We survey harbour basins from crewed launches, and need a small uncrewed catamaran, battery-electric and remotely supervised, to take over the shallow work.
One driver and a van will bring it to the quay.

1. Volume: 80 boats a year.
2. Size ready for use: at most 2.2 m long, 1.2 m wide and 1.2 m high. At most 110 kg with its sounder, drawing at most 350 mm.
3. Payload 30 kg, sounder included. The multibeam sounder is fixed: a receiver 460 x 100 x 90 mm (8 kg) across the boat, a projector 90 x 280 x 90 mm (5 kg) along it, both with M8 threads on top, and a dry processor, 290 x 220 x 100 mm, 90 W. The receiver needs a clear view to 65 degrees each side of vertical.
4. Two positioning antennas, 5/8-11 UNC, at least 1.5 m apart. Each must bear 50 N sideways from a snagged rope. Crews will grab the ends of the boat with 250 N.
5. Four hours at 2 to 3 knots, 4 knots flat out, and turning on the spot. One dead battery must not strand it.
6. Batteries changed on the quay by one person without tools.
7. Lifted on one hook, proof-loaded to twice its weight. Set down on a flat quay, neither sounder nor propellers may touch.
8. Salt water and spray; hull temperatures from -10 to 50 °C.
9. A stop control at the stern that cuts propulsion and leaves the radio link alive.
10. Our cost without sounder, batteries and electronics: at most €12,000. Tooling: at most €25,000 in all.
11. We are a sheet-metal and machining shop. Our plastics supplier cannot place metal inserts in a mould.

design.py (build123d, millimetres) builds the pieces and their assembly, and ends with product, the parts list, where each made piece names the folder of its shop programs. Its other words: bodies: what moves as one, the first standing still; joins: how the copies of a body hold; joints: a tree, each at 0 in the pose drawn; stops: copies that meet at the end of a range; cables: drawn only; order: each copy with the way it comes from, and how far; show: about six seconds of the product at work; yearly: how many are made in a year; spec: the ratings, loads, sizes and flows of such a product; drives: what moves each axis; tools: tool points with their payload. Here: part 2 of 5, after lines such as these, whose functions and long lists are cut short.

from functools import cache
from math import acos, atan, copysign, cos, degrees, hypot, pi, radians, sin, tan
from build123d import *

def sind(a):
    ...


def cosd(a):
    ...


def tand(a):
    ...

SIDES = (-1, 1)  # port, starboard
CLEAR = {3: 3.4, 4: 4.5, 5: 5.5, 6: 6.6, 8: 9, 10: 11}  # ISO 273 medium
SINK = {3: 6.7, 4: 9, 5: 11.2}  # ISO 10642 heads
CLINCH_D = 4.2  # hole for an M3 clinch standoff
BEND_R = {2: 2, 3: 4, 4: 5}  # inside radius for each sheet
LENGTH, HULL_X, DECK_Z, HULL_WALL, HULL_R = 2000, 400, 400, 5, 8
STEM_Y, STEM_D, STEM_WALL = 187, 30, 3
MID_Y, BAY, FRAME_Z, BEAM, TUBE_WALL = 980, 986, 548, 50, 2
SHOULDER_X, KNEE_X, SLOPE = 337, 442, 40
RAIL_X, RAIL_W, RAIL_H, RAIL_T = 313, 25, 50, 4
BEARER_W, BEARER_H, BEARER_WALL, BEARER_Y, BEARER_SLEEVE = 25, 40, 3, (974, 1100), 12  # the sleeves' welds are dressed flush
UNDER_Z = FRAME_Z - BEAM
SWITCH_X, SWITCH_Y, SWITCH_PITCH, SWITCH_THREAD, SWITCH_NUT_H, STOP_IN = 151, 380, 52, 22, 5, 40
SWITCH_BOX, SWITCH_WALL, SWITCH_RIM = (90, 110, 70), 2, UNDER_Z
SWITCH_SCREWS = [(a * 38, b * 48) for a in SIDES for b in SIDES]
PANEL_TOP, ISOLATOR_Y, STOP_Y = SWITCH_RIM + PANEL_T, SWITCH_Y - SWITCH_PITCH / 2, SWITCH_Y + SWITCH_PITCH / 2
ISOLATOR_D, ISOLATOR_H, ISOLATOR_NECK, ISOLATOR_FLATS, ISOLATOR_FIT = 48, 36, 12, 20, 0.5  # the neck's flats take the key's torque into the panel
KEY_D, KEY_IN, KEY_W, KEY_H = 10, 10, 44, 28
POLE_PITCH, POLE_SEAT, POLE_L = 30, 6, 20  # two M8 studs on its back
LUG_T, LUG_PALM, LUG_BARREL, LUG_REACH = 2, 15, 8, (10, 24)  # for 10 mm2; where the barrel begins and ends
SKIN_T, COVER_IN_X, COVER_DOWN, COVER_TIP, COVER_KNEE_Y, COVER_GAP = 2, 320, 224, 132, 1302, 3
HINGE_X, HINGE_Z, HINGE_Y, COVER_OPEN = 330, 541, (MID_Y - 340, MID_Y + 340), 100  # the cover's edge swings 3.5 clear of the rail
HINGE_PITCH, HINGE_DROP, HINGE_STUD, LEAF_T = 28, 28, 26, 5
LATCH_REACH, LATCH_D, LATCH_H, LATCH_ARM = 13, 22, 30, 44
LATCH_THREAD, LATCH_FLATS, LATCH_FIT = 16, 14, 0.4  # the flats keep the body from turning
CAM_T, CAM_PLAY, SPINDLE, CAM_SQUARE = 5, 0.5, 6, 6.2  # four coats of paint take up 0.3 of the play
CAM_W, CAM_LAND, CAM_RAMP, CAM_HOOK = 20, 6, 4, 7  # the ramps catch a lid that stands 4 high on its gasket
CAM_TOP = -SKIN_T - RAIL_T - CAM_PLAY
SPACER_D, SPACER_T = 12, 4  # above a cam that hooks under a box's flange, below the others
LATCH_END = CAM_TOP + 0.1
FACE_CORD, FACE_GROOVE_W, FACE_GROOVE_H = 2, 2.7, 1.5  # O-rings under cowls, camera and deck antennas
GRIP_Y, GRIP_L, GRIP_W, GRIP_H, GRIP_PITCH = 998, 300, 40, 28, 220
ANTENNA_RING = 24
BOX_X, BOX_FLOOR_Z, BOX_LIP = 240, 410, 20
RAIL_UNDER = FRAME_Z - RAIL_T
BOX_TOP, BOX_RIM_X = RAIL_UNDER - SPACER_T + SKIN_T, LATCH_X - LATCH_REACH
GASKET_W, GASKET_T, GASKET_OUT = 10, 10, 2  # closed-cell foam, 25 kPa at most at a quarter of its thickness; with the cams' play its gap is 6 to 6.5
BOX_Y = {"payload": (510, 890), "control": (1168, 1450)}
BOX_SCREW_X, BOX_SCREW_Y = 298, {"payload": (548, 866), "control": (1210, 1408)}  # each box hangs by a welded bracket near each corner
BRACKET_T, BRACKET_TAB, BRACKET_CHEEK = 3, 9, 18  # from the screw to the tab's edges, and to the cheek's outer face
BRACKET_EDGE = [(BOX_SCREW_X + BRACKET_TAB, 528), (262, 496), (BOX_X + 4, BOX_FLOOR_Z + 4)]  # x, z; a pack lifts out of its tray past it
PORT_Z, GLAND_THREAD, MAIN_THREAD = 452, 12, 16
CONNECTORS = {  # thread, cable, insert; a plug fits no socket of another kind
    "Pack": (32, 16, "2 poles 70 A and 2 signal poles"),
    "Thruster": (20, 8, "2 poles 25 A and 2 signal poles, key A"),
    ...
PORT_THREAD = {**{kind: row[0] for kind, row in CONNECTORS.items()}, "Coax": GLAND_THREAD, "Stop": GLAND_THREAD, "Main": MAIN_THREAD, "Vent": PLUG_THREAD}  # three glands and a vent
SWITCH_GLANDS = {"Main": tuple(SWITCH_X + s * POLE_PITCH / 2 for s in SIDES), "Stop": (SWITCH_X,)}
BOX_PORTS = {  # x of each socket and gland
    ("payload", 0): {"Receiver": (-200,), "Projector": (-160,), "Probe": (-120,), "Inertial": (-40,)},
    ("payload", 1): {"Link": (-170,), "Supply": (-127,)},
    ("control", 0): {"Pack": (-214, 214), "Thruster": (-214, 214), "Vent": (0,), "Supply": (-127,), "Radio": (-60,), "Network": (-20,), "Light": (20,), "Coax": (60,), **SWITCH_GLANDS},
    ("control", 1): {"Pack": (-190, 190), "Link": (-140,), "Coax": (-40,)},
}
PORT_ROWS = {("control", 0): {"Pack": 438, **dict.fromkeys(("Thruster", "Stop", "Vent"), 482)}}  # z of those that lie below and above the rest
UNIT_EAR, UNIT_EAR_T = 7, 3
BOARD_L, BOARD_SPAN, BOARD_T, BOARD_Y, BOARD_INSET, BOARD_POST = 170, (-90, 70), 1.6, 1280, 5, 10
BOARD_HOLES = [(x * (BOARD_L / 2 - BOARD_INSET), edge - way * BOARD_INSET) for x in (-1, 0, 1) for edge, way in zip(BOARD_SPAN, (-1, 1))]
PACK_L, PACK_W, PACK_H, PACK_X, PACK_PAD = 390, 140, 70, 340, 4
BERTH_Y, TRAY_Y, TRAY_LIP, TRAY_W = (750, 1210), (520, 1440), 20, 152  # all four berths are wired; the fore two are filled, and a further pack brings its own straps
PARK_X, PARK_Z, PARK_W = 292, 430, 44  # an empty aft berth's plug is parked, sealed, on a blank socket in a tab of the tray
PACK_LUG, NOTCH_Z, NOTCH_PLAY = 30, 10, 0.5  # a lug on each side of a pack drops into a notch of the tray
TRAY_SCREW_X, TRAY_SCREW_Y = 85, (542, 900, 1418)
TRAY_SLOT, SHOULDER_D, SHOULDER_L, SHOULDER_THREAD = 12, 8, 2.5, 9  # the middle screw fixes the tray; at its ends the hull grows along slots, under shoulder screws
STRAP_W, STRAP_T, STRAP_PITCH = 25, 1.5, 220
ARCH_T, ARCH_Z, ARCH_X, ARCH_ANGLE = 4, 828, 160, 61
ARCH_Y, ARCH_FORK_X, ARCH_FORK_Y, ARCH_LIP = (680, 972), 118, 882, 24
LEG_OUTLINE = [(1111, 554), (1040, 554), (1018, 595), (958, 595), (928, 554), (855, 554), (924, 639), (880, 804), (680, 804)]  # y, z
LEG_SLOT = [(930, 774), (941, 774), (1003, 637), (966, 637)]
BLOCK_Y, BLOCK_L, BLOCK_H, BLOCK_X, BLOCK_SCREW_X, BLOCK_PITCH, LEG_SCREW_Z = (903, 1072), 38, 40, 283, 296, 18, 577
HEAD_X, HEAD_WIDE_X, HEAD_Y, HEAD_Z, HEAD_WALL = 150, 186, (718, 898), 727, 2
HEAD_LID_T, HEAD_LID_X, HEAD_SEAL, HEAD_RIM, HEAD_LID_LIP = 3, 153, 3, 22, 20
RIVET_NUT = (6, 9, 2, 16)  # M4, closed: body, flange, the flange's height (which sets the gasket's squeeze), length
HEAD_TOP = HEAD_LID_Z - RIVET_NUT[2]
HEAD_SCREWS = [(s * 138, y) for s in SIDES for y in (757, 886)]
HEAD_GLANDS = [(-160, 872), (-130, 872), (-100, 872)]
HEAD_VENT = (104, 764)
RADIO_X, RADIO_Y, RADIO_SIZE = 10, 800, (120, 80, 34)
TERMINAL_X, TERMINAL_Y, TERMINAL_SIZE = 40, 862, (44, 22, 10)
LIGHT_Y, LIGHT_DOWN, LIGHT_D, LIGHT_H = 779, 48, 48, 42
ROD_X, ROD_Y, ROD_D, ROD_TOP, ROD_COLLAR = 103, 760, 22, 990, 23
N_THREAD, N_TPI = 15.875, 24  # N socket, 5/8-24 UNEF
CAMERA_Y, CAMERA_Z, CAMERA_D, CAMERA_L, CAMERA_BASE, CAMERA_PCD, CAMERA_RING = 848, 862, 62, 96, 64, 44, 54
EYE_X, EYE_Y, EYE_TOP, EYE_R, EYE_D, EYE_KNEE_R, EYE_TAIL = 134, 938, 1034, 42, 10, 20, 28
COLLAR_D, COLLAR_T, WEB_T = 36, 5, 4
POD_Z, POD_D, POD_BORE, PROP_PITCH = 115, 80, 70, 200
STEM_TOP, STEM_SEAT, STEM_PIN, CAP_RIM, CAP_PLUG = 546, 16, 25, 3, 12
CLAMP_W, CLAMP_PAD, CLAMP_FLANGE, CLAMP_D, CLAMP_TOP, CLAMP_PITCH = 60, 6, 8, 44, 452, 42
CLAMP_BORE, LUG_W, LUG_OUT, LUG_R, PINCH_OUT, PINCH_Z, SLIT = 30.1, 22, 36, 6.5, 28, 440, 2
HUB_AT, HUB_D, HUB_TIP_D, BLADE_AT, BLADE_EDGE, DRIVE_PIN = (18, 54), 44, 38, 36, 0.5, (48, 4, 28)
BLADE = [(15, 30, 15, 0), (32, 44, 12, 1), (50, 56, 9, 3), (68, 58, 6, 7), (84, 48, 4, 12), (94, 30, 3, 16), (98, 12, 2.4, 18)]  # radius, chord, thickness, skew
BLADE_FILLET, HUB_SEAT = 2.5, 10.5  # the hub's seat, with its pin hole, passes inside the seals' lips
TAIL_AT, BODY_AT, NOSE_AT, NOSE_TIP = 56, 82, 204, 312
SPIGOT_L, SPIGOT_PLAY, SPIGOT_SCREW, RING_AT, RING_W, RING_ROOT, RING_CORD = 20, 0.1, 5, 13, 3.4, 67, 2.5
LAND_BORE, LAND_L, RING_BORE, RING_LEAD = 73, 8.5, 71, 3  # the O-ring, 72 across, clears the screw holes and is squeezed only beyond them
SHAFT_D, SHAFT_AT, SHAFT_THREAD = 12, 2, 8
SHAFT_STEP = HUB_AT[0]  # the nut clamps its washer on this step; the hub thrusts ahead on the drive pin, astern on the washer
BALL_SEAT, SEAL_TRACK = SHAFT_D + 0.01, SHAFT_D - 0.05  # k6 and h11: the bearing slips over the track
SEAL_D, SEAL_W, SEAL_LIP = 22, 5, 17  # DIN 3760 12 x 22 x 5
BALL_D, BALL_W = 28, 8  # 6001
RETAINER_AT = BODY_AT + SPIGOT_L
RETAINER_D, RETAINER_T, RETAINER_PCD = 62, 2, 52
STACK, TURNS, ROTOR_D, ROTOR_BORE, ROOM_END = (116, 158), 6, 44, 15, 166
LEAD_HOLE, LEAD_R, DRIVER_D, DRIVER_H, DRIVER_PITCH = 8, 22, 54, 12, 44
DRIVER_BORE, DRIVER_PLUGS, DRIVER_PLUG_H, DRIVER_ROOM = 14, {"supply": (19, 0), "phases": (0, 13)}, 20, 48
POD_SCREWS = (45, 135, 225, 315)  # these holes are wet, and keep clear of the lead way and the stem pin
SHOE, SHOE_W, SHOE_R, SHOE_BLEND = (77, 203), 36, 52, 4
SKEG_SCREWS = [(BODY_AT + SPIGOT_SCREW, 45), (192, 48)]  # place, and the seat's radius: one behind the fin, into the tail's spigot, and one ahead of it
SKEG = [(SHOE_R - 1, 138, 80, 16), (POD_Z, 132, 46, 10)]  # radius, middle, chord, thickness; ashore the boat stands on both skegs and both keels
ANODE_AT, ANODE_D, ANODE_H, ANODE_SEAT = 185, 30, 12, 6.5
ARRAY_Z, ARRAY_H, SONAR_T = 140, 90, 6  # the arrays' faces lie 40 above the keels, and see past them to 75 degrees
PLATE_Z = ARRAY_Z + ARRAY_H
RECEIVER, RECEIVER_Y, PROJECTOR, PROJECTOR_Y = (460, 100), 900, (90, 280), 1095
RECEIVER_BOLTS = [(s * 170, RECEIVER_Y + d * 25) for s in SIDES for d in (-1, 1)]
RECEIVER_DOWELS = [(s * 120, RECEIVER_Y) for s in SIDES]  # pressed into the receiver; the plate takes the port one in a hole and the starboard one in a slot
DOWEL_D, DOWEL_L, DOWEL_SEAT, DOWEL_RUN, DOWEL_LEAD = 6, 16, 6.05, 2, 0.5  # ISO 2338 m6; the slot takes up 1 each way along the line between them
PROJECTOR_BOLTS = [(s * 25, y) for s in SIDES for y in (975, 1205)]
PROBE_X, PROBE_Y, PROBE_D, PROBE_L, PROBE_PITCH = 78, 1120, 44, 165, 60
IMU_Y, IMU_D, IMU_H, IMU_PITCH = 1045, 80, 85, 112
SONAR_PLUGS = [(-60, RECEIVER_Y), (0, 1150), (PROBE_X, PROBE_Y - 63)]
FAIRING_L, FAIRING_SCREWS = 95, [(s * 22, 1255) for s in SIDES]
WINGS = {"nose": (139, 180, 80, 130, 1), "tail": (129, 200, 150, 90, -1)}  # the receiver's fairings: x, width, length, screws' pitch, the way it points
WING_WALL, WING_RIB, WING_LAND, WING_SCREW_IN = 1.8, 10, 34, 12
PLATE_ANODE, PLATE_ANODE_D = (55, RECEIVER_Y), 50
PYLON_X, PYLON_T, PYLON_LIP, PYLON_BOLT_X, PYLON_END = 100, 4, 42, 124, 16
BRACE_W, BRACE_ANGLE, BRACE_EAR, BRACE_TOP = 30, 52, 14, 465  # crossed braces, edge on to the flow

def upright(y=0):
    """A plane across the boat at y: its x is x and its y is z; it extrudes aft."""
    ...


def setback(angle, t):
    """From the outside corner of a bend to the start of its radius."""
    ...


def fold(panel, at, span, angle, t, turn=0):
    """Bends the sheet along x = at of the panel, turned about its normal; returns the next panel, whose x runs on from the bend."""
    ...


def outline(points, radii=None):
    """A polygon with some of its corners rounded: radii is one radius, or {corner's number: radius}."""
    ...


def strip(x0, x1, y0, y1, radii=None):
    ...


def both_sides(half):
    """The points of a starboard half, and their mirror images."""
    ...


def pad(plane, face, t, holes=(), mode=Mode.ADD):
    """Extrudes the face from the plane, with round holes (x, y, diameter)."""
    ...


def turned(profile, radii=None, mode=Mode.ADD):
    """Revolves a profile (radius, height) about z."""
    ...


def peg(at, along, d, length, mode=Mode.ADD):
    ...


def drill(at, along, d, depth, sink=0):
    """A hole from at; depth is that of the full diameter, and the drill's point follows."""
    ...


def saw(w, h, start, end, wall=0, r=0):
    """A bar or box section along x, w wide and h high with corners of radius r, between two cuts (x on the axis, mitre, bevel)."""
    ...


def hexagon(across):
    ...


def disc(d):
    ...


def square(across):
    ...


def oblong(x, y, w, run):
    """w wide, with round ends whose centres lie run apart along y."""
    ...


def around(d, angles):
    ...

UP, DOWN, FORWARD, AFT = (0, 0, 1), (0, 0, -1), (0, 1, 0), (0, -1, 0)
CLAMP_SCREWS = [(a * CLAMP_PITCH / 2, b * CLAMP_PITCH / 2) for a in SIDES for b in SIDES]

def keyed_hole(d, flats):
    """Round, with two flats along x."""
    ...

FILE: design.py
def make_box_bracket(way):
    """On the starboard side, about its screw: a cheek for the box's wall, which lies that way along y, and a tab under the rail."""
    t, back, span = BRACKET_T, setback(90, BRACKET_T), (BOX_SCREW_X - BRACKET_TAB, BOX_SCREW_X + BRACKET_TAB)
    top = RAIL_UNDER - back
    with BuildPart() as bracket:
        cheek = upright(BRACKET_CHEEK)
        pad(cheek, outline([(BOX_X, top), (span[1], top), *BRACKET_EDGE, (BOX_X, BRACKET_EDGE[-1][1])], {2: 6, 3: 20}), t)
        tab = fold(cheek, top, (-span[1], -span[0]), 90, t, turn=90)
        pad(tab, strip(0, BRACKET_CHEEK + BRACKET_TAB - back, -span[1], -span[0], {1: 4, 2: 4}), t, [(BRACKET_CHEEK - back, -BOX_SCREW_X, CLEAR[4])])
    return bracket.part if way > 0 else mirror(bracket.part, Plane.XZ)


def make_left_bracket():
    return make_box_bracket(-1)


def make_right_bracket():
    return make_box_bracket(1)


def port_z(name, fore, kind):
    return PORT_ROWS.get((name, fore), {}).get(kind, PORT_Z)


def make_box_end(name, fore):
    """An end wall with its lip, about its own outer face; its sockets face -y."""
    t, back, x = SKIN_T, setback(90, SKIN_T), BOX_X - SKIN_T
    holes = [(-at if fore else at, port_z(name, fore, kind), PORT_THREAD[kind] + 0.5) for kind, places in BOX_PORTS[name, fore].items() for at in places]
    with BuildPart() as end:
        wall = upright(t)
        pad(wall, strip(-x, x, BOX_FLOOR_Z + t, BOX_TOP - back, {0: BEND_R[t], 1: BEND_R[t]}), t, holes)
        lip = fold(wall, BOX_TOP - back, (-x, x), 90, t, turn=90)
        pad(lip, strip(0, BOX_LIP + t - back, -x - back, x + back), t)
    return end.part


def make_payload_aft_wall():
    return make_box_end("payload", 0)


def make_payload_fore_wall():
    return make_box_end("payload", 1)


def make_control_aft_wall():
    return make_box_end("control", 0)


def make_control_fore_wall():
    return make_box_end("control", 1)


def gasket_edges(name):
    """The outer and the inner edge: x from and to, y from and to, corner radius."""
    aft, fore = BOX_Y[name]
    return [(-BOX_X - out, BOX_X + out, aft - out, fore + out, out + 2) for out in (GASKET_OUT + GASKET_W, GASKET_OUT)]


def make_gasket(name):
    outer, inner = gasket_edges(name)
    with BuildPart() as gasket:
        pad(Plane.XY, strip(*outer) - strip(*inner), GASKET_T)
    return gasket.part


def make_payload_gasket():
    return make_gasket("payload")


def make_control_gasket():
    return make_gasket("control")


STRAP_Y = [y + s * STRAP_PITCH / 2 for y in BERTH_Y for s in SIDES]
TRAY_SCREWS = [(HULL_X - TRAY_SCREW_X, y) for y in TRAY_SCREW_Y[:2]] + [(HULL_X, TRAY_SCREW_Y[2])]


def make_tray(side):
    t, back, (aft, fore) = SKIN_T, setback(90, SKIN_T), TRAY_Y
    with BuildPart() as tray:
        floor = strip(back - TRAY_W / 2, TRAY_W / 2 - back, aft, fore)
        for y in BERTH_Y:
            floor -= strip(-45, 45, y - 85, y + 85, 12)
        for x, y in TRAY_SCREWS[::2]:
            floor -= oblong(x - PACK_X, y, SHOULDER_D + 0.6, TRAY_SLOT)
        pad(Plane.XY, floor, t, [(TRAY_SCREWS[1][0] - PACK_X, TRAY_SCREWS[1][1], CLEAR[6])])
        for turn, way in ((0, 1), (180, -1)):
            span = sorted((way * aft, way * fore))
            lip = strip(0, TRAY_LIP - back, *span, {1: 6, 2: 6})
            for y in BERTH_Y:
                lip -= strip(NOTCH_Z - back, TRAY_LIP, way * y - PACK_LUG / 2 - NOTCH_PLAY, way * y + PACK_LUG / 2 + NOTCH_PLAY, 1)
            for y in STRAP_Y:
                lip -= strip(7, 11, way * y - STRAP_W / 2 - 2, way * y + STRAP_W / 2 + 2, 1.5)
            pad(fold(Plane.XY, TRAY_W / 2 - back, span, 90, t, turn), lip, t)
        x, rise = PARK_X - PACK_X, PARK_Z - DECK_Z - back
        span = (x - PARK_W / 2, x + PARK_W / 2)
        pad(fold(Plane.XY, -aft, span, 90, t, turn=-90), strip(0, rise + PARK_W / 2, *span, {1: 12, 2: 12}), t, [(rise, x, PORT_THREAD["Pack"] + 0.5)])
    return tray.part if side > 0 else mirror(tray.part, Plane.YZ)


def make_port_tray():
    return make_tray(-1)


def make_starboard_tray():
    return make_tray(1)


# ---------------------------------------------------------------- arch

def leg_x(z):
    """The outer face of an arch leg at height z."""
    return ARCH_X + (ARCH_Z - z) / tand(ARCH_ANGLE)


def make_arch():
    t, back, lip_back, (aft, fore) = ARCH_T, setback(ARCH_ANGLE, ARCH_T), setback(90, ARCH_T), ARCH_Y
    x, lip_x = ARCH_X - back, ARCH_X - back - 2 * t

    def on_leg(y, z):
        return (ARCH_Z - z) / sind(ARCH_ANGLE) - back, y

    with BuildPart() as arch:
        top = Plane.XY.offset(ARCH_Z - t)
        deck = [(0, ARCH_FORK_Y), (ARCH_FORK_X, ARCH_FORK_Y), (ARCH_FORK_X, aft), (x, aft), (x, fore), (lip_x + t, fore), (lip_x + t, fore - lip_back - 2),
                (lip_x, fore - lip_back - 2), (lip_x, fore - lip_back), (0, fore - lip_back)]
        pad(top, outline(deck, {1: 20, 2: 8, 6: 1.5, 7: 1.5}), t, [(EYE_X, EYE_Y, CLEAR[EYE_D])])
        leg = fold(top, x, (aft, fore), -ARCH_ANGLE, t)
        shape = outline([(0, aft), (0, fore), *[on_leg(*p) for p in LEG_OUTLINE]], {2: 3, 3: 3, 4: 12, 5: 12, 6: 3, 7: 3, 8: 40, 9: 20, 10: 8})
        pad(leg, shape - outline([on_leg(*p) for p in LEG_SLOT], {0: 4, 1: 4, 2: 8, 3: 8}), t, [(*on_leg(y, LEG_SCREW_Z), CLEAR[6]) for y in BLOCK_Y])
        pad(fold(top, fore - lip_back, (-lip_x, 0), -90, t, turn=90), strip(0, ARCH_LIP - lip_back, -lip_x, 0, {1: 5}), t)
        mirror(about=Plane.YZ)
        for place in HEAD_SCREWS:
            drill((*place, ARCH_Z), DOWN, CLEAR[4], t + 1, SINK[4])
    return arch.part


LEG_IN = Vector(-sind(ARCH_ANGLE), 0, -cosd(ARCH_ANGLE))
LEG_SCREW = Vector(leg_x(LEG_SCREW_Z), 0, LEG_SCREW_Z)
BLOCK_AT = Vector(BLOCK_X, 0, FRAME_Z + BLOCK_H / 2)
BLOCK_CUTS = ((0, 0, 0), (leg_x(BLOCK_AT.Z) - ARCH_T / sind(ARCH_ANGLE) - BLOCK_X, 0, ARCH_ANGLE - 90))
BLOCK_HOLES = [(tuple(LEG_SCREW + LEG_IN * ARCH_T - BLOCK_AT), tuple(LEG_IN), 6, 22),
               *[((BLOCK_SCREW_X - BLOCK_X, s * BLOCK_PITCH / 2, -BLOCK_H / 2), UP, 6, 16) for s in SIDES]]


def make_arch_block():
    with BuildPart() as block:
        saw(BLOCK_L, BLOCK_H, *BLOCK_CUTS)
        for hole in BLOCK_HOLES:
            drill(*hole)
    return block.part


LIGHT_OUT = Vector(sind(ARCH_ANGLE), 0, cosd(ARCH_ANGLE))
LIGHT_AT = Vector(HEAD_X + LIGHT_DOWN * cosd(ARCH_ANGLE), LIGHT_Y, HEAD_TOP - LIGHT_DOWN * sind(ARCH_ANGLE))
RADIO_STUDS = [(RADIO_X + s * (RADIO_SIZE[0] / 2 + UNIT_EAR), RADIO_Y) for s in SIDES]
TERMINAL_STUDS = [(TERMINAL_X + s * (TERMINAL_SIZE[0] / 2 + UNIT_EAR), TERMINAL_Y) for s in SIDES]


def flip(v, side):
    """The point or direction on that side of the boat."""
    return Vector(side * v.X, v.Y, v.Z)


HEAD_CREASE = HEAD_TOP - (HEAD_WIDE_X - HEAD_X) * tand(ARCH_ANGLE)


def make_head_shell():
    """Floor, sides, slopes and the flanges under the lid."""
    t, heel, crease, top = HEAD_WALL, setback(90, HEAD_WALL), setback(90 - ARCH_ANGLE, HEAD_WALL), setback(ARCH_ANGLE, HEAD_WALL)
    rise, slant = HEAD_CREASE - HEAD_Z - heel - crease, (HEAD_WIDE_X - HEAD_X) / cosd(ARCH_ANGLE) - crease - top
    between = (HEAD_Y[0] + HEAD_RIM, HEAD_Y[1] - HEAD_RIM)
    with BuildPart() as shell:
        floor = Plane.XY.offset(HEAD_Z)
        side = fold(floor, HEAD_WIDE_X - heel, HEAD_Y, 90, t)
        pad(side, strip(0, rise, *HEAD_Y), t)
        slope = fold(side, rise, HEAD_Y, 90 - ARCH_ANGLE, t)
        pad(slope, strip(0, slant, *HEAD_Y), t, [(slant + top - LIGHT_DOWN, LIGHT_Y, GLAND_THREAD + 0.5)])
        flange = fold(slope, slant, between, ARCH_ANGLE, t)
        pad(flange, strip(0, HEAD_RIM - top, *between), t, [(HEAD_X - top - x, y, RIVET_NUT[0]) for x, y in HEAD_SCREWS if x > 0 and y < between[1]])
        mirror(about=Plane.YZ)
        pad(floor, strip(heel - HEAD_WIDE_X, HEAD_WIDE_X - heel, *HEAD_Y), t, [(x, y, GLAND_THREAD + 0.5) for x, y in (*HEAD_GLANDS, HEAD_VENT)] + [(x, y, 4) for x, y in RADIO_STUDS + TERMINAL_STUDS])
    return shell.part


def make_head_end(fore):
    """An end wall with its lip, about its own outer face, which looks to -y."""
    t, back, lip_x = HEAD_WALL, setback(90, HEAD_WALL), HEAD_X - HEAD_WALL
    inside = [(HEAD_WIDE_X - t, HEAD_Z + t), (HEAD_WIDE_X - t, HEAD_CREASE - t * tand(45 - ARCH_ANGLE / 2)), (HEAD_X + back / tand(ARCH_ANGLE) - t / sind(ARCH_ANGLE), HEAD_TOP - back)]
    with BuildPart() as end:
        wall = upright(t)
        pad(wall, outline(both_sides(inside), dict.fromkeys((0, 1, 4, 5), BEND_R[t])), t)
        lip = fold(wall, HEAD_TOP - back, (-lip_x, lip_x), -90, t, turn=90)
        pad(lip, strip(0, HEAD_RIM - back, -lip_x, lip_x), t, [(HEAD_Y[1] - y - back, x, RIVET_NUT[0]) for x, y in HEAD_SCREWS if fore and y > HEAD_Y[1] - HEAD_RIM])
    return end.part


def make_head_aft_wall():
    return make_head_end(False)


def make_head_fore_wall():
    return make_head_end(True)


def make_head_gasket():
    outer, inner = (strip(inset - HEAD_X, HEAD_X - inset, HEAD_Y[0] + inset, HEAD_Y[1] - inset, 4) for inset in (3, HEAD_RIM))
    with BuildPart() as gasket:
        pad(Plane.XY, outer - inner, HEAD_SEAL, [(x, y, RIVET_NUT[1] + 0.5) for x, y in HEAD_SCREWS])
    return gasket.part


CAMERA_SCREWS = [(x, CAMERA_Y + y) for x, y in around(CAMERA_PCD, (30, 150, 270))]


def make_head_lid():
    holes = [(x, y, CLEAR[4]) for x, y in HEAD_SCREWS + CAMERA_SCREWS] + [(s * ROD_X, ROD_Y, 16.2) for s in SIDES] + [(0, CAMERA_Y, 12)]
    t, back, span = HEAD_LID_T, setback(90, HEAD_LID_T), (-HEAD_LID_X, HEAD_LID_X)
    with BuildPart() as lid:  # the folded aft edge holds it flat on its gasket
        pad(Plane.XY, strip(*span, ARCH_Y[0] + back, HEAD_Y[1] + 2, {2: 5, 3: 5}), t, holes)
        pad(fold(Plane.XY, -ARCH_Y[0] - back, span, -90, t, turn=-90), strip(0, HEAD_LID_LIP - back, *span, {1: 4, 2: 4}), t)
    return lid.part


# The hoop's legs are tangent to its crown and to the two knees above the collars.
EYE_KNEE = Vector(EYE_X - EYE_KNEE_R, COLLAR_T)
EYE_CROWN = Vector(0, EYE_TOP - ARCH_Z - EYE_R)
EYE_LEAN = degrees(acos((EYE_R - EYE_KNEE_R) / (EYE_CROWN - EYE_KNEE).length) - atan((EYE_CROWN.Y - EYE_KNEE.Y) / EYE_KNEE.X))
EYE_OUTWARD = Vector(cosd(EYE_LEAN), sind(EYE_LEAN))
EYE_LEG = (EYE_KNEE + EYE_OUTWARD * EYE_KNEE_R, EYE_CROWN + EYE_OUTWARD * EYE_R)


def make_lifting_hoop():
    with BuildPart() as hoop:
        with BuildLine() as path:
            for s in SIDES:
                Line((s * EYE_X, COLLAR_T - EYE_TAIL), (s * EYE_X, COLLAR_T))
                TangentArc((s * EYE_X, COLLAR_T), flip(EYE_LEG[0], s), tangent=(0, 1))
                Line(flip(EYE_LEG[0], s), flip(EYE_LEG[1], s))
            ThreePointArc(EYE_LEG[1], (0, EYE_TOP - ARCH_Z), flip(EYE_LEG[1], -1))
        with BuildSketch(Plane((EYE_X, COLLAR_T - EYE_TAIL, 0), z_dir=FORWARD)):
            Circle(EYE_D / 2)
        sweep(path=path.wire())
    return hoop.part


def make_hoop_web():
    def beside(z, inside=0):
        """The point at height z that lies so far inside the hoop's leg."""
        low = EYE_LEG[0] - EYE_OUTWARD * (EYE_D / 2 + inside)
        return low.X - (z - low.Y) * tand(EYE_LEAN), z

    with BuildPart() as web:
        edge = [beside(26, 3), beside(24), beside(160), beside(158, 3)]
        shape = outline([(-30, 94), (30, 94), (80, 70), *edge, *both_sides([(27, 125)]), *[(-x, z) for x, z in edge[::-1]], (-80, 70)],
                        {0: 60, 1: 60, 2: 60, 7: 24, 8: 24, 13: 60})
        for s in SIDES:
            shape -= outline([(s * x, z) for x, z in (beside(128, 4), (52, 110), beside(78, 4))], 1.5)
        pad(Plane.XY.offset(-WEB_T / 2), shape, WEB_T)
    return web.part


def make_hoop_collar():
    with BuildPart() as collar:
        pad(Plane.XY, disc(COLLAR_D), COLLAR_T, [(0, 0, EYE_D + 0.2)])
    return collar.part


# ---------------------------------------------------------------- thruster; z runs forward along the pod and x up the stem

POD_R, FRONT_FACE = POD_D / 2, NOSE_AT + SPIGOT_L
STATOR_SEAT, LAND_R = POD_BORE + 0.04, (LAND_BORE - SPIGOT_PLAY) / 2

def spigot(at, grooved=True):
    """The outside of a spigot from its shoulder at at: the screws' land, the O-ring's land with its groove, and the lead-in."""
    land, r, start = (LAND_BORE - SPIGOT_PLAY) / 2, (RING_BORE - SPIGOT_PLAY) / 2, at + RING_AT
    groove = [(r, start), (RING_ROOT / 2, start), (RING_ROOT / 2, start + RING_W), (r, start + RING_W)] if grooved else []
    return [(land, at), (land, at + LAND_L - 0.5), (r, at + LAND_L + 0.5), *groove, (r, at + SPIGOT_L - 1.5), (r - 0.8, at + SPIGOT_L)]


def spigot_seat(at):
    """The bore that takes a spigot, from its mouth at at."""
    return [(LAND_BORE / 2 + 0.3, at), (LAND_BORE / 2, at + 0.6), (LAND_BORE / 2, at + LAND_L), (RING_BORE / 2, at + LAND_L + RING_LEAD), (RING_BORE / 2, at + SPIGOT_L + 2)]


def pod_screw_holes(at, r, d, depth, sink=0):
    return [((r * cosd(a), r * sind(a), at + SPIGOT_SCREW), (-cosd(a), -sind(a), 0), d, depth, sink) for a in POD_SCREWS]


BODY_BORE = [*spigot_seat(BODY_AT), (STATOR_SEAT / 2, BODY_AT + SPIGOT_L + 4), (STATOR_SEAT / 2, STACK[1]), (POD_BORE / 2 - 2, STACK[1]), (POD_BORE / 2 - 2, ROOM_END),
             (BALL_D / 2 + 0.5, ROOM_END), (BALL_D / 2, ROOM_END + 0.5), (BALL_D / 2, ROOM_END + BALL_W + 0.5), (SEAL_D / 2, ROOM_END + BALL_W + 0.5)]
BODY_HOLES = [*pod_screw_holes(BODY_AT, POD_R, CLEAR[3], 6, SINK[3] + 0.3), *pod_screw_holes(NOSE_AT, LAND_R, 3, 11),
              ((-LEAD_R, 0, FRONT_FACE), DOWN, LEAD_HOLE, FRONT_FACE - ROOM_END + 1, 0), ((STEM_PIN, 0, FRONT_FACE), DOWN, 5, FRONT_FACE - STEM_Y - STEM_D / 2 + 4, 0),
              *[((0, s * DRIVER_PITCH / 2, FRONT_FACE), DOWN, 3, 9, 0) for s in SIDES], ((0, POD_R, ANODE_AT), AFT, 5, 13, 0),
              ((-POD_R, 0, SKEG_SCREWS[0][0]), (1, 0, 0), CLEAR[4], 6, 0), ((-POD_R, 0, SKEG_SCREWS[1][0]), (1, 0, 0), 4, 10.5, 0)]
SOCKET_D, SOCKET_WAY = STEM_D + 0.2, 20


def make_pod_body():
    with BuildPart() as body:
        turned([*BODY_BORE, (SEAL_D / 2, FRONT_FACE), *spigot(NOSE_AT)[::-1], (POD_R, NOSE_AT), (POD_R, BODY_AT)])
        peg((STEM_SEAT, 0, STEM_Y), (1, 0, 0), SOCKET_D, POD_R, Mode.SUBTRACT)
        peg((0, 0, STEM_Y), (1, 0, 0), SOCKET_WAY, POD_R, Mode.SUBTRACT)
        for hole in BODY_HOLES:
            drill(*hole)
    return body.part


THRUST_AT = RETAINER_AT - BALL_W
SEAL_AT = TAIL_AT + 2
TAIL_BORE = [(BALL_D / 2 + 0.5, RETAINER_AT), (BALL_D / 2, RETAINER_AT - 0.5), (BALL_D / 2, THRUST_AT), (SEAL_D / 2 + 0.5, THRUST_AT), (SEAL_D / 2, THRUST_AT - 1),
             (SEAL_D / 2, SEAL_AT), (SEAL_LIP / 2, SEAL_AT)]
RETAINER_SCREWS = around(RETAINER_PCD, (0, 120, 240))
TAIL_HOLES = [*pod_screw_holes(BODY_AT, LAND_R, 3, 11), *[((x, y, RETAINER_AT), DOWN, 3, 10, 0) for x, y in RETAINER_SCREWS], ((-LAND_R, 0, SKEG_SCREWS[0][0]), (1, 0, 0), 4, 11, 0)]
TAIL_SHOULDER = BODY_AT - 5


def make_pod_tail():
    with BuildPart() as tail:
        turned([*TAIL_BORE, (SEAL_LIP / 2, TAIL_AT), (HUB_D / 2, TAIL_AT), (POD_R, TAIL_SHOULDER), (POD_R, BODY_AT), *spigot(BODY_AT)])
        for hole in TAIL_HOLES:
            drill(*hole)
    return tail.part


NOSE_ROOM, NOSE_TIP_R, NOSE_FLANK = FRONT_FACE + DRIVER_ROOM, 14, FRONT_FACE + 20
NOSE_BORE = [*spigot_seat(NOSE_AT), (RING_BORE / 2, NOSE_FLANK), (DRIVER_D / 2 + 3, NOSE_ROOM), (12.5, NOSE_ROOM)]
NOSE_HOLES = pod_screw_holes(NOSE_AT, POD_R, CLEAR[3], 6, SINK[3] + 0.3)
NOSE_DRILL, NOSE_DEEP = 25, NOSE_TIP - 22
# The ogive is tangent to the pod's side and to the round tip.
OGIVE_R = ((NOSE_TIP - NOSE_TIP_R - NOSE_FLANK) ** 2 + POD_R ** 2 - NOSE_TIP_R ** 2) / (2 * (POD_R - NOSE_TIP_R))
OGIVE_CENTRE, TIP_CENTRE = Vector(POD_R - OGIVE_R, NOSE_FLANK), Vector(0, NOSE_TIP - NOSE_TIP_R)
OGIVE_END = TIP_CENTRE + (TIP_CENTRE - OGIVE_CENTRE).normalized() * NOSE_TIP_R


def make_pod_nose():
    with BuildPart() as nose:
        with BuildSketch(Plane.XZ):
            with BuildLine():
                Polyline((0, NOSE_TIP), (0, NOSE_DEEP + 0.3 * NOSE_DRILL), (NOSE_DRILL / 2, NOSE_DEEP), *NOSE_BORE[::-1], (POD_R, NOSE_AT), (POD_R, NOSE_FLANK))
                TangentArc((POD_R, NOSE_FLANK), OGIVE_END, tangent=(0, 1))
                TangentArc((0, NOSE_TIP), OGIVE_END, tangent=(1, 0))
            make_face()
        revolve(axis=Axis.Z)
        for hole in NOSE_HOLES:
            drill(*hole)
    return nose.part


ROTOR_SEAT, CLIP_ROOT, CLIP_W, SHAFT_END = ROTOR_BORE + 0.03, 9, 1.1, ROOM_END + BALL_W
SHAFT_AFT = [(SHAFT_THREAD / 2 - 1, SHAFT_AT), (SHAFT_THREAD / 2, SHAFT_AT + 1), (SHAFT_THREAD / 2, SHAFT_STEP), (HUB_SEAT / 2 - 0.2, SHAFT_STEP), (HUB_SEAT / 2, SHAFT_STEP + 0.5),
             (HUB_SEAT / 2, HUB_AT[1]), (SEAL_TRACK / 2, HUB_AT[1] + 3), (SEAL_TRACK / 2, THRUST_AT - CLIP_W / 2), (BALL_SEAT / 2, THRUST_AT - CLIP_W / 2), (BALL_SEAT / 2, RETAINER_AT),
             (ROTOR_BORE / 2 - 0.3, RETAINER_AT), (ROTOR_BORE / 2 - 0.3, STACK[0] - 2), (ROTOR_SEAT / 2, STACK[0] - 1), (ROTOR_SEAT / 2, STACK[1]), (9, STACK[1])]
SHAFT_FORE = [(SHAFT_D / 2 - 0.5, SHAFT_END), (BALL_SEAT / 2, SHAFT_END - 0.5), (BALL_SEAT / 2, ROOM_END), (8, ROOM_END), (8, ROOM_END - 3), (9, ROOM_END - 4)]
SHAFT_HOLE = ((0, HUB_SEAT / 2, DRIVE_PIN[0]), AFT, DRIVE_PIN[1], HUB_SEAT + 1)


def make_propeller_shaft():
    with BuildPart() as shaft:
        turned([(0, SHAFT_AT), *SHAFT_AFT, *SHAFT_FORE[::-1], (0, SHAFT_END)])
        pad(Plane.XY.offset(THRUST_AT - CLIP_W - 0.05), disc(SHAFT_D + 2), CLIP_W + 0.05, [(0, 0, CLIP_ROOT)], Mode.SUBTRACT)
        drill(*SHAFT_HOLE)
    return shaft.part


def make_bearing_retainer():
    with BuildPart() as retainer:
        pad(Plane.XY, disc(RETAINER_D), RETAINER_T, [(0, 0, SEAL_D + 1), *[(x, y, CLEAR[3]) for x, y in RETAINER_SCREWS]])
    return retainer.part


def blade_section(chord, thick):
    """A lens with rounded edges, which pushes alike ahead and astern."""
    lens = Face(Wire([Edge.make_three_point_arc((s * chord / 2, 0), (0, s * thick / 2), (-s * chord / 2, 0)) for s in SIDES]))
    return lens.fillet_2d(BLADE_EDGE, lens.vertices())


def make_propeller():
    with BuildPart() as propeller:
        for r, chord, thick, skew in BLADE:
            with BuildSketch(Plane.YZ.offset(r)):
                with Locations((-skew, BLADE_AT - skew / 3)):
                    add(blade_section(chord, thick), rotation=degrees(atan(PROP_PITCH / (2 * pi * r))))
        blade = loft()
        add(blade.rotate(Axis.Z, 180))
        turned([(0, HUB_AT[0]), (HUB_TIP_D / 2, HUB_AT[0]), (HUB_D / 2, HUB_AT[1]), (0, HUB_AT[1])], {1: 2})
        hub = [f for f in propeller.faces() if f.geom_type != GeomType.BSPLINE]
        fillet([e for f in propeller.faces().filter_by(GeomType.BSPLINE) for e in f.edges() if any(e in h.edges() for h in hub) and hypot(e.center().X, e.center().Y) < HUB_D], BLADE_FILLET)
        drill((0, 0, HUB_AT[1]), DOWN, HUB_SEAT + 0.3, HUB_AT[1], HUB_SEAT + 2)
        at, d, length = DRIVE_PIN
        pad(Plane.XY.offset(at - d / 2 - 0.3), strip(-d / 2 - 0.15, d / 2 + 0.15, -length / 2 - 1, length / 2 + 1, 1), HUB_AT[1], mode=Mode.SUBTRACT)
    return propeller.part


def make_skeg():
    with BuildPart() as skeg:
        pad(Plane.YZ.offset(-SHOE_R), oblong(0, sum(SHOE) / 2, SHOE_W, SHOE[1] - SHOE[0] - SHOE_W), SHOE_R - POD_R + 6)
        fillet(skeg.edges().group_by(Axis.X)[0], SHOE_BLEND)
        for r, middle, chord, thick in SKEG:
            with BuildSketch(Plane.YZ.offset(-r)):
                with Locations((0, middle)):
                    Ellipse(thick / 2, chord / 2)
        loft()
        peg((0, 0, 0), UP, POD_D, NOSE_TIP, Mode.SUBTRACT)
        for z, seat in SKEG_SCREWS:
            peg((0, 0, z), (-1, 0, 0), CLEAR[4], SHOE_R, Mode.SUBTRACT)
            peg((-seat, 0, z), (-1, 0, 0), 8, SHOE_R, Mode.SUBTRACT)
    return skeg.part


STEM_L = STEM_TOP - CAP_RIM - POD_Z - STEM_SEAT
STEM_HOLE = ((0, STEM_D / 2, STEM_PIN - STEM_SEAT), AFT, 5.1, STEM_WALL + 1)


def make_stem():
    with BuildPart() as stem:
        pad(Plane.XY, disc(STEM_D), STEM_L, [(0, 0, STEM_D - 2 * STEM_WALL)])
        drill(*STEM_HOLE)
    return stem.part


CAP_OUTSIDE = [(STEM_D / 2 - STEM_WALL - 0.6, -CAP_PLUG), (STEM_D / 2 - STEM_WALL - 0.15, -CAP_PLUG + 0.5), (STEM_D / 2 - STEM_WALL - 0.15, 0), (STEM_D / 2, 0),
               (STEM_D / 2, CAP_RIM - 0.5), (STEM_D / 2 - 0.5, CAP_RIM)]


def make_stem_cap():
    with BuildPart() as cap:
        turned([(MAIN_THREAD / 2, -CAP_PLUG), *CAP_OUTSIDE, (MAIN_THREAD / 2, CAP_RIM)])
    return cap.part


CLAMP_H, PINCH_H = CLAMP_TOP - DECK_Z - CLAMP_PAD, PINCH_Z - DECK_Z - CLAMP_PAD


def clamp_flange():
    return strip(-CLAMP_W / 2, CLAMP_W / 2, -LUG_OUT, CLAMP_W / 2, 6)


def clamp_collar(blend=LUG_R):
    collar = (disc(CLAMP_D) + strip(-LUG_W / 2, LUG_W / 2, -LUG_OUT, 0)).face()
    return collar.fillet_2d(blend, [v for v in collar.vertices() if -LUG_OUT + 1 < v.Y < -1])


def make_stem_clamp():
    with BuildPart() as clamp:
        pad(Plane.XY, clamp_flange(), CLAMP_FLANGE, [(x, y, CLEAR[6]) for x, y in CLAMP_SCREWS])
        pad(Plane.XY, clamp_collar(), CLAMP_H)
        drill((0, 0, CLAMP_H), DOWN, CLAMP_BORE, CLAMP_H + 1, CLAMP_BORE + 1)
        pad(Plane.XY, strip(-SLIT / 2, SLIT / 2, -LUG_OUT - 1, 0), CLAMP_H, mode=Mode.SUBTRACT)
        drill((LUG_W / 2, -PINCH_OUT, PINCH_H), (-1, 0, 0), CLEAR[6], LUG_W + 1)
    return clamp.part


def make_clamp_pad():
    with BuildPart() as plate:
        pad(Plane.XY, strip(-LUG_OUT, LUG_OUT, -LUG_OUT - 2, LUG_OUT, 8), CLAMP_PAD, [(0, 0, STEM_D + 0.6), *[(x, y, CLEAR[6]) for x, y in CLAMP_SCREWS]])
    return plate.part


# ---------------------------------------------------------------- sounder mount

PYLON_Z, PYLON_Y = PLATE_Z + SONAR_T, (BEARER_Y[0] + BEARER_Y[1]) / 2
PYLON_BOLTS = [(s * PYLON_BOLT_X, y) for s in SIDES for y in BEARER_Y]
PROBE_SCREWS = [(PROBE_X, PROBE_Y + s * PROBE_PITCH / 2) for s in SIDES]
IMU_SCREWS = [(s * IMU_PITCH / 2, IMU_Y + d * 18) for s in SIDES for d in (-1, 1)]
NOSE_Y = PROJECTOR_Y + PROJECTOR[1] / 2 + 1
WING_Y = {name: RECEIVER_Y + wing[4] * (RECEIVER[1] / 2 + 1) for name, wing in WINGS.items()}
WING_SCREWS = [(s * x + d * pitch / 2, WING_Y[name] + way * WING_SCREW_IN) for name, (x, _, _, pitch, way) in WINGS.items() for s in SIDES for d in (-1, 1)]
BRACE_TURN = 2 * BEND_R[PYLON_T] + PYLON_T
BRACE_L = (2 * PYLON_X - PYLON_T - BRACE_TURN * (1 - cosd(BRACE_ANGLE))) / sind(BRACE_ANGLE)
BRACE_FOOT = BRACE_TOP - 2 * BRACE_EAR - BRACE_TURN * sind(BRACE_ANGLE) - BRACE_L * cosd(BRACE_ANGLE)


def make_pylon_brace():
    t, span, end = PYLON_T, (-BRACE_W / 2, BRACE_W / 2), BRACE_W / 2
    with BuildPart() as brace:
        pad(Plane.XY, strip(-end, BRACE_EAR, *span, {0: 6, 3: 6}), t, [(0, 0, CLEAR[6])])
        diagonal = fold(Plane.XY, BRACE_EAR, span, BRACE_ANGLE, t)
        pad(diagonal, strip(0, BRACE_L, *span), t)
        pad(fold(diagonal, BRACE_L, span, -BRACE_ANGLE, t), strip(0, BRACE_EAR + end, *span, {1: 6, 2: 6}), t, [(BRACE_EAR, 0, CLEAR[6])])
    return brace.part


def make_sonar_pylon():
    t, back = PYLON_T, setback(90, PYLON_T)
    height, half = UNDER_Z - PYLON_Z, (BEARER_Y[1] - BEARER_Y[0]) / 2
    with BuildPart() as pylon:
        web = Plane((0, 0, 0), x_dir=UP, z_dir=(1, 0, 0))
        shape = strip(back, height - back, -half - PYLON_END, half + PYLON_END)
        for low, high in ((40, height / 2 - 15), (height / 2 + 15, height - 32)):
            shape -= strip(low, high, 16 - half, half - 16, 20)
        pad(web, shape, t, [(BRACE_TOP - PYLON_Z, half, CLEAR[6]), (BRACE_FOOT - PYLON_Z, -half, CLEAR[6])])
        for at, turn in ((height - back, 0), (-back, 180)):
            lip = fold(web, at, (-half - PYLON_END, half + PYLON_END), 90, t, turn)
            pad(lip, strip(0, PYLON_LIP - back, -half - PYLON_END, half + PYLON_END, {1: 6, 2: 6}), t, [(PYLON_BOLT_X - PYLON_X - back, s * half, CLEAR[8]) for s in SIDES])
    return pylon.part


def dowel_seats(width=DOWEL_SEAT):
    """The hole and the slot."""
    hole, slot = (Pos(x, y) for x, y in RECEIVER_DOWELS)
    return [hole * disc(width), slot * Rot(0, 0, 90) * oblong(0, 0, width, DOWEL_RUN)]


def make_sonar_plate():
    wide, middle, narrow = max(x for x, _ in WING_SCREWS) + 12, PYLON_X + PYLON_LIP, PROJECTOR[0] / 2
    aft, step, fore = WING_Y["tail"] - 2 * WING_SCREW_IN, WING_Y["nose"] + 2 * WING_SCREW_IN, BEARER_Y[1] + PYLON_END
    holes = [(x, y, CLEAR[8]) for x, y in RECEIVER_BOLTS + PROJECTOR_BOLTS + PYLON_BOLTS] + [(x, y, 6) for x, y in (*IMU_SCREWS, PLATE_ANODE)]
    holes += [(x, y, CLEAR[5]) for x, y in PROBE_SCREWS + FAIRING_SCREWS + WING_SCREWS] + [(x, y, 24) for x, y in SONAR_PLUGS]
    half = [(wide - 34, aft), (wide, step - 30), (wide, step), (middle, step), (middle, fore), (narrow, fore + 80), (narrow, NOSE_Y + 34)]
    with BuildPart() as plate:
        pad(Plane.XY, outline(both_sides(half), 10), SONAR_T, holes)
        for seat in dowel_seats():
            pad(Plane.XY, seat, SONAR_T, mode=Mode.SUBTRACT)
            chamfer(plate.edges(Select.LAST).group_by(Axis.Z)[0], DOWEL_LEAD)
    return plate.part


def make_sonar_fairing():
    def bow(wall):
        w, length = PROJECTOR[0] / 2 - wall, FAIRING_L - wall
        with BuildSketch() as plan:
            with BuildLine():
                Polyline((-w, 30), (-w, wall), (w, wall), (w, 30))
                Spline((w, 30), (0, length), (-w, 30), tangents=((0, 1), (0, -1)))
            make_face()
        return plan.face()

    with BuildPart() as fairing:
        pad(Plane.XY, bow(0), ARRAY_H)
        fillet([e for e in fairing.edges().group_by(Axis.Z)[0] if e.center().Y > 1], 8)
        pad(Plane.XY.offset(6), bow(3), ARRAY_H - 9, mode=Mode.SUBTRACT)
        for x, y in FAIRING_SCREWS:
            peg((x, y - NOSE_Y, ARRAY_H), DOWN, 13, 14)
            peg((x, y - NOSE_Y, ARRAY_H), DOWN, 6, 15, Mode.SUBTRACT)
        for z, way in ((0, UP), (ARRAY_H, DOWN)):  # it floods and drains
            drill((0, 50, z), way, 12, 7)
    return fairing.part


def make_wing(name, section, opening=None):
    """A fairing that points along y from the receiver's side, with a rib for its screws; it floods and drains by its open ends."""
    _, width, _, pitch, _ = WINGS[name]
    room = Face(section.outer_wire().offset_2d(-WING_WALL)) - strip(0, WING_SCREW_IN + 7, ARRAY_H - WING_RIB, ARRAY_H, {1: 3})
    with BuildPart() as wing:
        pad(Plane.YZ.offset(-width / 2), section - room, width)
        for s in SIDES:
            peg((s * pitch / 2, WING_SCREW_IN, ARRAY_H), DOWN, 6, WING_RIB, Mode.SUBTRACT)
        if opening:
            pad(Plane.XY.offset(ARRAY_H), opening, -WING_RIB, mode=Mode.SUBTRACT)
    return wing.part


def make_receiver_nose():
    x, _, length, _, _ = WINGS["nose"]
    reach, y = x - PYLON_BOLT_X + 9, BEARER_Y[0] - WING_Y["nose"]
    opening = outline([(-reach - 10, y), (-reach, y - 10), (reach, y - 10), (reach + 10, y), (reach, y + 10), (-reach, y + 10)], 2)  # for the pylon's nut
    return make_wing("nose", outline([(0, 0), (length, 0), (length, ARRAY_H), (0, ARRAY_H)], {0: 3, 1: ARRAY_H / 2 - 1, 2: ARRAY_H / 2 - 1, 3: 3}), opening)


def make_receiver_tail():
    length, middle = WINGS["tail"][2], ARRAY_H / 2
    return make_wing("tail", outline([(0, 0), (WING_LAND, 0), (length, middle - 5), (length, middle + 5), (WING_LAND, ARRAY_H), (0, ARRAY_H)], {0: 3, 1: 50, 2: 4, 3: 4, 4: 50, 5: 3}))


def make_power_board():
    with BuildPart() as board:
        pad(Plane.XY, strip(-BOARD_L / 2, BOARD_L / 2, *BOARD_SPAN), BOARD_T, [(x, y, 3.2) for x, y in BOARD_HOLES])
    return board.part


# ---------------------------------------------------------------- standard parts

SCREW_HEADS = {"ISO4762": {3: (5.5, 3), 4: (7, 4), 5: (8.5, 5), 6: (10, 6), 8: (13, 8)}, "ISO7380": {4: (7.6, 2.2), 5: (9.5, 2.75), 6: (10.5, 3.3), 8: (14, 4.4)}}
NUTS = {("ISO10511", 4): (7, 3.2, 5), ("ISO10511", 5): (8, 4.7, 6.2), ("ISO10511", 6): (10, 5.2, 7), ("ISO10511", 8): (13, 6.8, 9.2), ("ISO10511", 10): (16, 8.4, 11.4),
        ("ISO4035", 12): (18, 6, 6), ("ISO4035", 16): (24, 8, 8), ("UNEF", N_THREAD): (19, 3, 3),
        ("EN62444", 20): (24, 4, 4), ("EN62444", 25): (30, 4, 4), ("EN62444", 32): (36, 5, 5)}  # across flats, height of the hexagon, height
WASHER_T, WELD_STUD_L = 1.6, 12
HEAVY_T, HEAVY_WASHERS = 4, {8: (8.4, 21), 10: (10.5, 25)}  # DIN 7349


def make_screw(kind, d, length):
    r = d / 2
    with BuildPart() as screw:
        shank = [(0, -length), (r - d / 10, -length), (r, d / 10 - length)]
        if kind == "ISO10642":
            top = 0
            turned([*shank, (r, r - SINK[d] / 2), (SINK[d] / 2, 0), (0, 0)])
        elif kind == "ISO4026":
            top = 0
            turned([*shank, (r, 0), (0, 0)])
        else:
            head, top = SCREW_HEADS[kind][d]
            crown = [(head / 2, 0.9 * top), (0.45 * head, top)] if kind == "ISO4762" else [(head / 2, 0.15 * top), (0.42 * head, 0.55 * top), (0.26 * head, top)]
            turned([*shank, (r, 0), (head / 2, 0), *crown, (0, top)])
        pad(Plane.XY.offset(top), hexagon(0.55 * d), -0.35 * d, mode=Mode.SUBTRACT)
    return screw.part


def make_nut(kind, d):
    across, hexagon_h, height = NUTS[kind, d]
    with BuildPart() as nut:
        pad(Plane.XY, hexagon(across), hexagon_h)
        if height > hexagon_h:
            turned([(0, hexagon_h), (0.47 * across, hexagon_h), (0.4 * across, height), (0, height)])
        peg((0, 0, 0), UP, d, height, Mode.SUBTRACT)
    return nut.part


def make_ring(bore, d, height, z=0):
    with BuildPart() as ring:
        pad(Plane.XY.offset(z), disc(d), height, [(0, 0, bore)] if bore else ())
    return ring.part


def make_round(profile, radii=None):
    with BuildPart() as piece:
        turned(profile, radii)
    return piece.part


def make_standoff(length):
    """Closed at the sheet's far face."""
    return make_round([(0, 0), (CLINCH_D / 2, 0), (CLINCH_D / 2, length), (1.5, length), (1.5, SKIN_T), (0, SKIN_T)])


def make_e_clip(groove, d, t):
    with BuildPart() as clip:
        pad(Plane.XY, disc(d) - disc(groove) - outline([(0, -0.42 * groove), (d, -d / 2), (d, d / 2), (0, 0.42 * groove)]), t)
    return clip.part


def make_o_ring(bore, cord):
    with BuildPart() as ring:
        Torus((bore + cord) / 2, cord / 2)
    return ring.part


def face_groove(bore):
    """Cuts the groove for an O-ring of that bore up from z = 0."""
    inner = bore + FACE_CORD - FACE_GROOVE_W
    pad(Plane.XY, disc(inner + 2 * FACE_GROOVE_W), FACE_GROOVE_H, [(0, 0, inner)], Mode.SUBTRACT)


SOCKET_IN, SOCKET_OUT = 12, 14


def plug_end(kind):
    """From the wall to where the cable leaves a plug."""
    return 2 * PORT_THREAD[kind] + 16


def make_socket(kind):
    r = PORT_THREAD[kind] / 2
    return make_round([(0, -SOCKET_IN), (r, -SOCKET_IN), (r, 0), (r + 3, 0), (r + 3, 3), (r, 3), (r, SOCKET_OUT), (0, SOCKET_OUT)])


def make_plug(kind):
    r, tail, end = PORT_THREAD[kind] / 2, CONNECTORS[kind][1] / 2 + 3, plug_end(kind)
    return make_round([(0, SOCKET_OUT), (r, SOCKET_OUT), (r, 4), (r + 3, 4), (r + 3, 20), (r + 1.5, 21), (r + 1.5, end - 12), (tail, end), (0, end)])


def make_switch_box():
    length, width, height = SWITCH_BOX
    with BuildPart() as box:
        pad(Plane.XY, strip(-length / 2, length / 2, -width / 2, width / 2, 7), -height)
        room = strip(SWITCH_WALL - length / 2, length / 2 - SWITCH_WALL, SWITCH_WALL - width / 2, width / 2 - SWITCH_WALL)
        for x, y in SWITCH_SCREWS:
            room -= Pos(x, y) * strip(-6, 6, -6, 6)
            peg((x, y, 0), DOWN, 4, 12, Mode.SUBTRACT)
        pad(Plane.XY, room, SWITCH_WALL - height, mode=Mode.SUBTRACT)
        for x in SWITCH_GLANDS["Main"]:
            peg((x - SWITCH_X, width / 2, PORT_Z - SWITCH_RIM), AFT, MAIN_THREAD + 0.5, SWITCH_WALL, Mode.SUBTRACT)
        peg((0, STOP_Y - SWITCH_Y, -height), UP, GLAND_THREAD + 0.5, SWITCH_WALL, Mode.SUBTRACT)
    return box.part


def make_isolator():
    """About the face that seals under the panel."""
    with BuildPart() as isolator:
        turned([(0, -ISOLATOR_H), (ISOLATOR_D / 2, -ISOLATOR_H), (ISOLATOR_D / 2, 0), (0, 0)], {1: 1.5})
        pad(Plane.XY, keyed_hole(SWITCH_THREAD, ISOLATOR_FLATS), ISOLATOR_NECK)
        peg((0, 0, ISOLATOR_NECK), DOWN, KEY_D, KEY_IN, Mode.SUBTRACT)
        for s in SIDES:
            peg((s * POLE_PITCH / 2, 0, -ISOLATOR_H), DOWN, LUG_PALM - 1, POLE_SEAT)
            peg((s * POLE_PITCH / 2, 0, -ISOLATOR_H), DOWN, 8, POLE_L)
        for half, height in (((POLE_PITCH - LUG_PALM) / 2 - 0.1, POLE_SEAT + LUG_T - 0.2), (1.5, POLE_L)):  # a barrier parts the poles, and its step keeps the lugs from turning
            pad(Plane.XY.offset(-ISOLATOR_H), strip(-half, half, -18, 18), -height)
    return isolator.part


def make_isolator_key():
    with BuildPart() as key:
        turned([(0, -KEY_IN), (KEY_D / 2, -KEY_IN), (KEY_D / 2, 0), (9, 0), (9, 8), (0, 8)], {4: 2})
        pad(upright(3.5), strip(-KEY_W / 2, KEY_W / 2, 6, KEY_H, 6), 7)
    return key.part


def make_lug():
    """Its palm lies on z = 0 and its barrel points along y."""
    with BuildPart() as lug:
        pad(Plane.XY, strip(-LUG_PALM / 2, LUG_PALM / 2, -LUG_PALM / 2, LUG_REACH[0] + 2, 4), LUG_T, [(0, 0, 8.4)])
        peg((0, LUG_REACH[0], LUG_BARREL / 2), FORWARD, LUG_BARREL, LUG_REACH[1] - LUG_REACH[0])
    return lug.part


def make_deck_antenna(profile, radii=None):
    """On an M12 stud, with an O-ring in its sole."""
    with BuildPart() as antenna:
        turned([(0, -12), (GLAND_THREAD / 2, -12), (GLAND_THREAD / 2, 0), *profile], radii)
        face_groove(ANTENNA_RING)
    return antenna.part


def make_anode(d, seat_d=0, screw=6):
    """A button with a counterbore; with seat_d its sole is hollowed for a pod that lies along y."""
    with BuildPart() as anode:
        sole = -4 if seat_d else 0
        turned([(CLEAR[screw] / 2, sole), (d / 2, sole), (d / 2, ANODE_H), (screw, ANODE_H), (screw, ANODE_SEAT), (CLEAR[screw] / 2, ANODE_SEAT)], {2: 7})
        if seat_d:
            peg((0, -d, -seat_d / 2), FORWARD, seat_d, 2 * d, Mode.SUBTRACT)
    return anode.part


def make_gland(thread, across, nut, height, bore, shank=8):
    with BuildPart() as gland:
        pad(Plane.XY, hexagon(across), 3.5)
        turned([(0, -shank), (thread / 2, -shank), (thread / 2, 5.5), (nut / 2, 5.5), (nut / 2, min(height - 5, 22)), (bore / 2 + 2, height), (0, height)])
        peg((0, 0, -shank), UP, bore, height + shank, Mode.SUBTRACT)
    return gland.part


def make_shoulder_screw():
    with BuildPart() as screw:
        turned([(0, -SHOULDER_THREAD), (3, -SHOULDER_THREAD), (3, 0), (SHOULDER_D / 2, 0), (SHOULDER_D / 2, SHOULDER_L), (6.5, SHOULDER_L), (6.5, SHOULDER_L + 3.1), (0, SHOULDER_L + 3.1)], {6: 1})
        pad(Plane.XY.offset(SHOULDER_L + 1.6), strip(-7, 7, -0.8, 0.8), 2, mode=Mode.SUBTRACT)
    return screw.part


def make_eye_bolt():
    with BuildPart() as eye:
        turned([(0, -25), (4, -25), (4, 0), (10, 0), (10, 4), (6, 9), (5, 17), (0, 17)])
        with Locations(Plane.YZ * Pos(0, 32)):
            Torus(16, 4)
    return eye.part


def make_latch_body():
    with BuildPart() as body:
        turned([(5, LATCH_END), (LATCH_THREAD / 2, LATCH_END), (LATCH_THREAD / 2, 0), (LATCH_D / 2 + 1, 0), (LATCH_D / 2 + 1, 3), (LATCH_D / 2, 5), (LATCH_D / 2, 12), (5, 12)])
        for s in SIDES:
            pad(Plane.XY, strip(-LATCH_D, LATCH_D, s * LATCH_FLATS / 2, s * LATCH_D), LATCH_END, mode=Mode.SUBTRACT)
    return body.part


CAM_SEAT = CAM_TOP - CAM_T - SPACER_T


def make_latch_lever():
    with BuildPart() as lever:
        turned([(0, CAM_TOP), (4.95, CAM_TOP), (4.95, 12), (LATCH_D / 2, 12), (LATCH_D / 2, LATCH_H - 2), (0, LATCH_H - 2)], {4: 3})
        side = [(-8, 16), (12, 16), (16, 21), (LATCH_ARM - 9, 21), (LATCH_ARM - 5, 8), (LATCH_ARM, 8), (LATCH_ARM - 2, LATCH_H - 1), (-8, LATCH_H + 1)]
        pad(upright(5), outline(side, {3: 4, 4: 2, 5: 2, 6: 9, 7: 2}), 10)
        pad(Plane.XY.offset(CAM_SEAT + 0.2), square(SPINDLE), CAM_T + SPACER_T)
        peg((0, 0, CAM_SEAT + 0.2), DOWN, SPINDLE, 9.2)
    return lever.part


def make_latch_cam():
    with BuildPart() as cam:
        pad(Plane.XY.offset(-CAM_T), strip(-7, LATCH_REACH + CAM_HOOK, -CAM_W / 2, CAM_W / 2, 7) - square(CAM_SQUARE), CAM_T)
        for s in SIDES:  # ramps that lead it under the ledge
            pad(Plane.YZ.offset(-7), outline([(s * CAM_LAND / 2, 0), (s * CAM_W / 2, 0), (s * CAM_W / 2, -CAM_RAMP)]), LATCH_REACH + CAM_HOOK + 7, mode=Mode.SUBTRACT)
    return cam.part


def make_cam_spacer():
    with BuildPart() as spacer:
        pad(Plane.XY.offset(-SPACER_T), disc(SPACER_D) - square(CAM_SQUARE), SPACER_T)
    return spacer.part

def make_hinge_leaf():
    rail, edge = HINGE_X - RAIL_X, [Vector(COVER_IN_X - HINGE_X, FRAME_Z - HINGE_Z + z).rotate(Axis.Z, COVER_OPEN) for z in (-1, 7)]
    with BuildPart() as leaf:  # the cover's edge stops on its shoulder
        pad(upright(22), strip(-rail, LEAF_T - rail, -HINGE_DROP - 9, -HINGE_DROP + 9), 44)
        pad(upright(8), outline([(-rail, -HINGE_DROP - 9), (-6, -HINGE_DROP - 9), (4, -16), (4, 0), (edge[0].X, 0), (edge[0].X, edge[0].Y), (edge[1].X, edge[1].Y), (-rail, edge[1].Y)]), 16)
        peg((0, -8, 0), FORWARD, 12, 16)
        peg((0, -8, 0), FORWARD, 5.05, 16, Mode.SUBTRACT)
        for s in SIDES:
            peg((-rail, s * HINGE_PITCH / 2, -HINGE_DROP), (1, 0, 0), CLEAR[5], LEAF_T, Mode.SUBTRACT)
    return leaf.part


def make_hinge_flap():
    slope = Plane((SHOULDER_X - HINGE_X, 0, FRAME_Z - HINGE_Z), x_dir=(cosd(SLOPE), 0, -sind(SLOPE)), z_dir=(sind(SLOPE), 0, cosd(SLOPE))).offset(-3)
    root = [slope.from_local_coords((down, 0, 1)) for down in (18, 4)]
    with BuildPart() as flap:
        pad(slope, strip(4, HINGE_STUD + 9, -22, 22, 3), 3, [(HINGE_STUD, s * HINGE_PITCH / 2, CLEAR[5]) for s in SIDES])
        for s in SIDES:
            pad(slope.offset(2), Pos(HINGE_STUD, s * HINGE_PITCH / 2) * disc(9), 1, mode=Mode.SUBTRACT)
        for y in (-8.1, 16):
            pad(upright(y), outline([(0, 4), (0, -5), *[(p.X, p.Z) for p in root]]), 7.9)
            peg((0, y, 0), AFT, 12, 7.9)
        peg((0, -16, 0), FORWARD, 5, 32)
    return flap.part


def make_grip():
    with BuildPart() as grip:
        pad(Plane.XY.offset(GRIP_H - 6), strip(-GRIP_L / 2, GRIP_L / 2, -GRIP_W / 2, GRIP_W / 2, 3), 6)
        for s in SIDES:
            pad(Plane((s * GRIP_PITCH / 2, 0, 0)), disc(18), GRIP_H - 6)
            peg((s * GRIP_PITCH / 2, 0, 0), UP, 5, 14, Mode.SUBTRACT)
    return grip.part
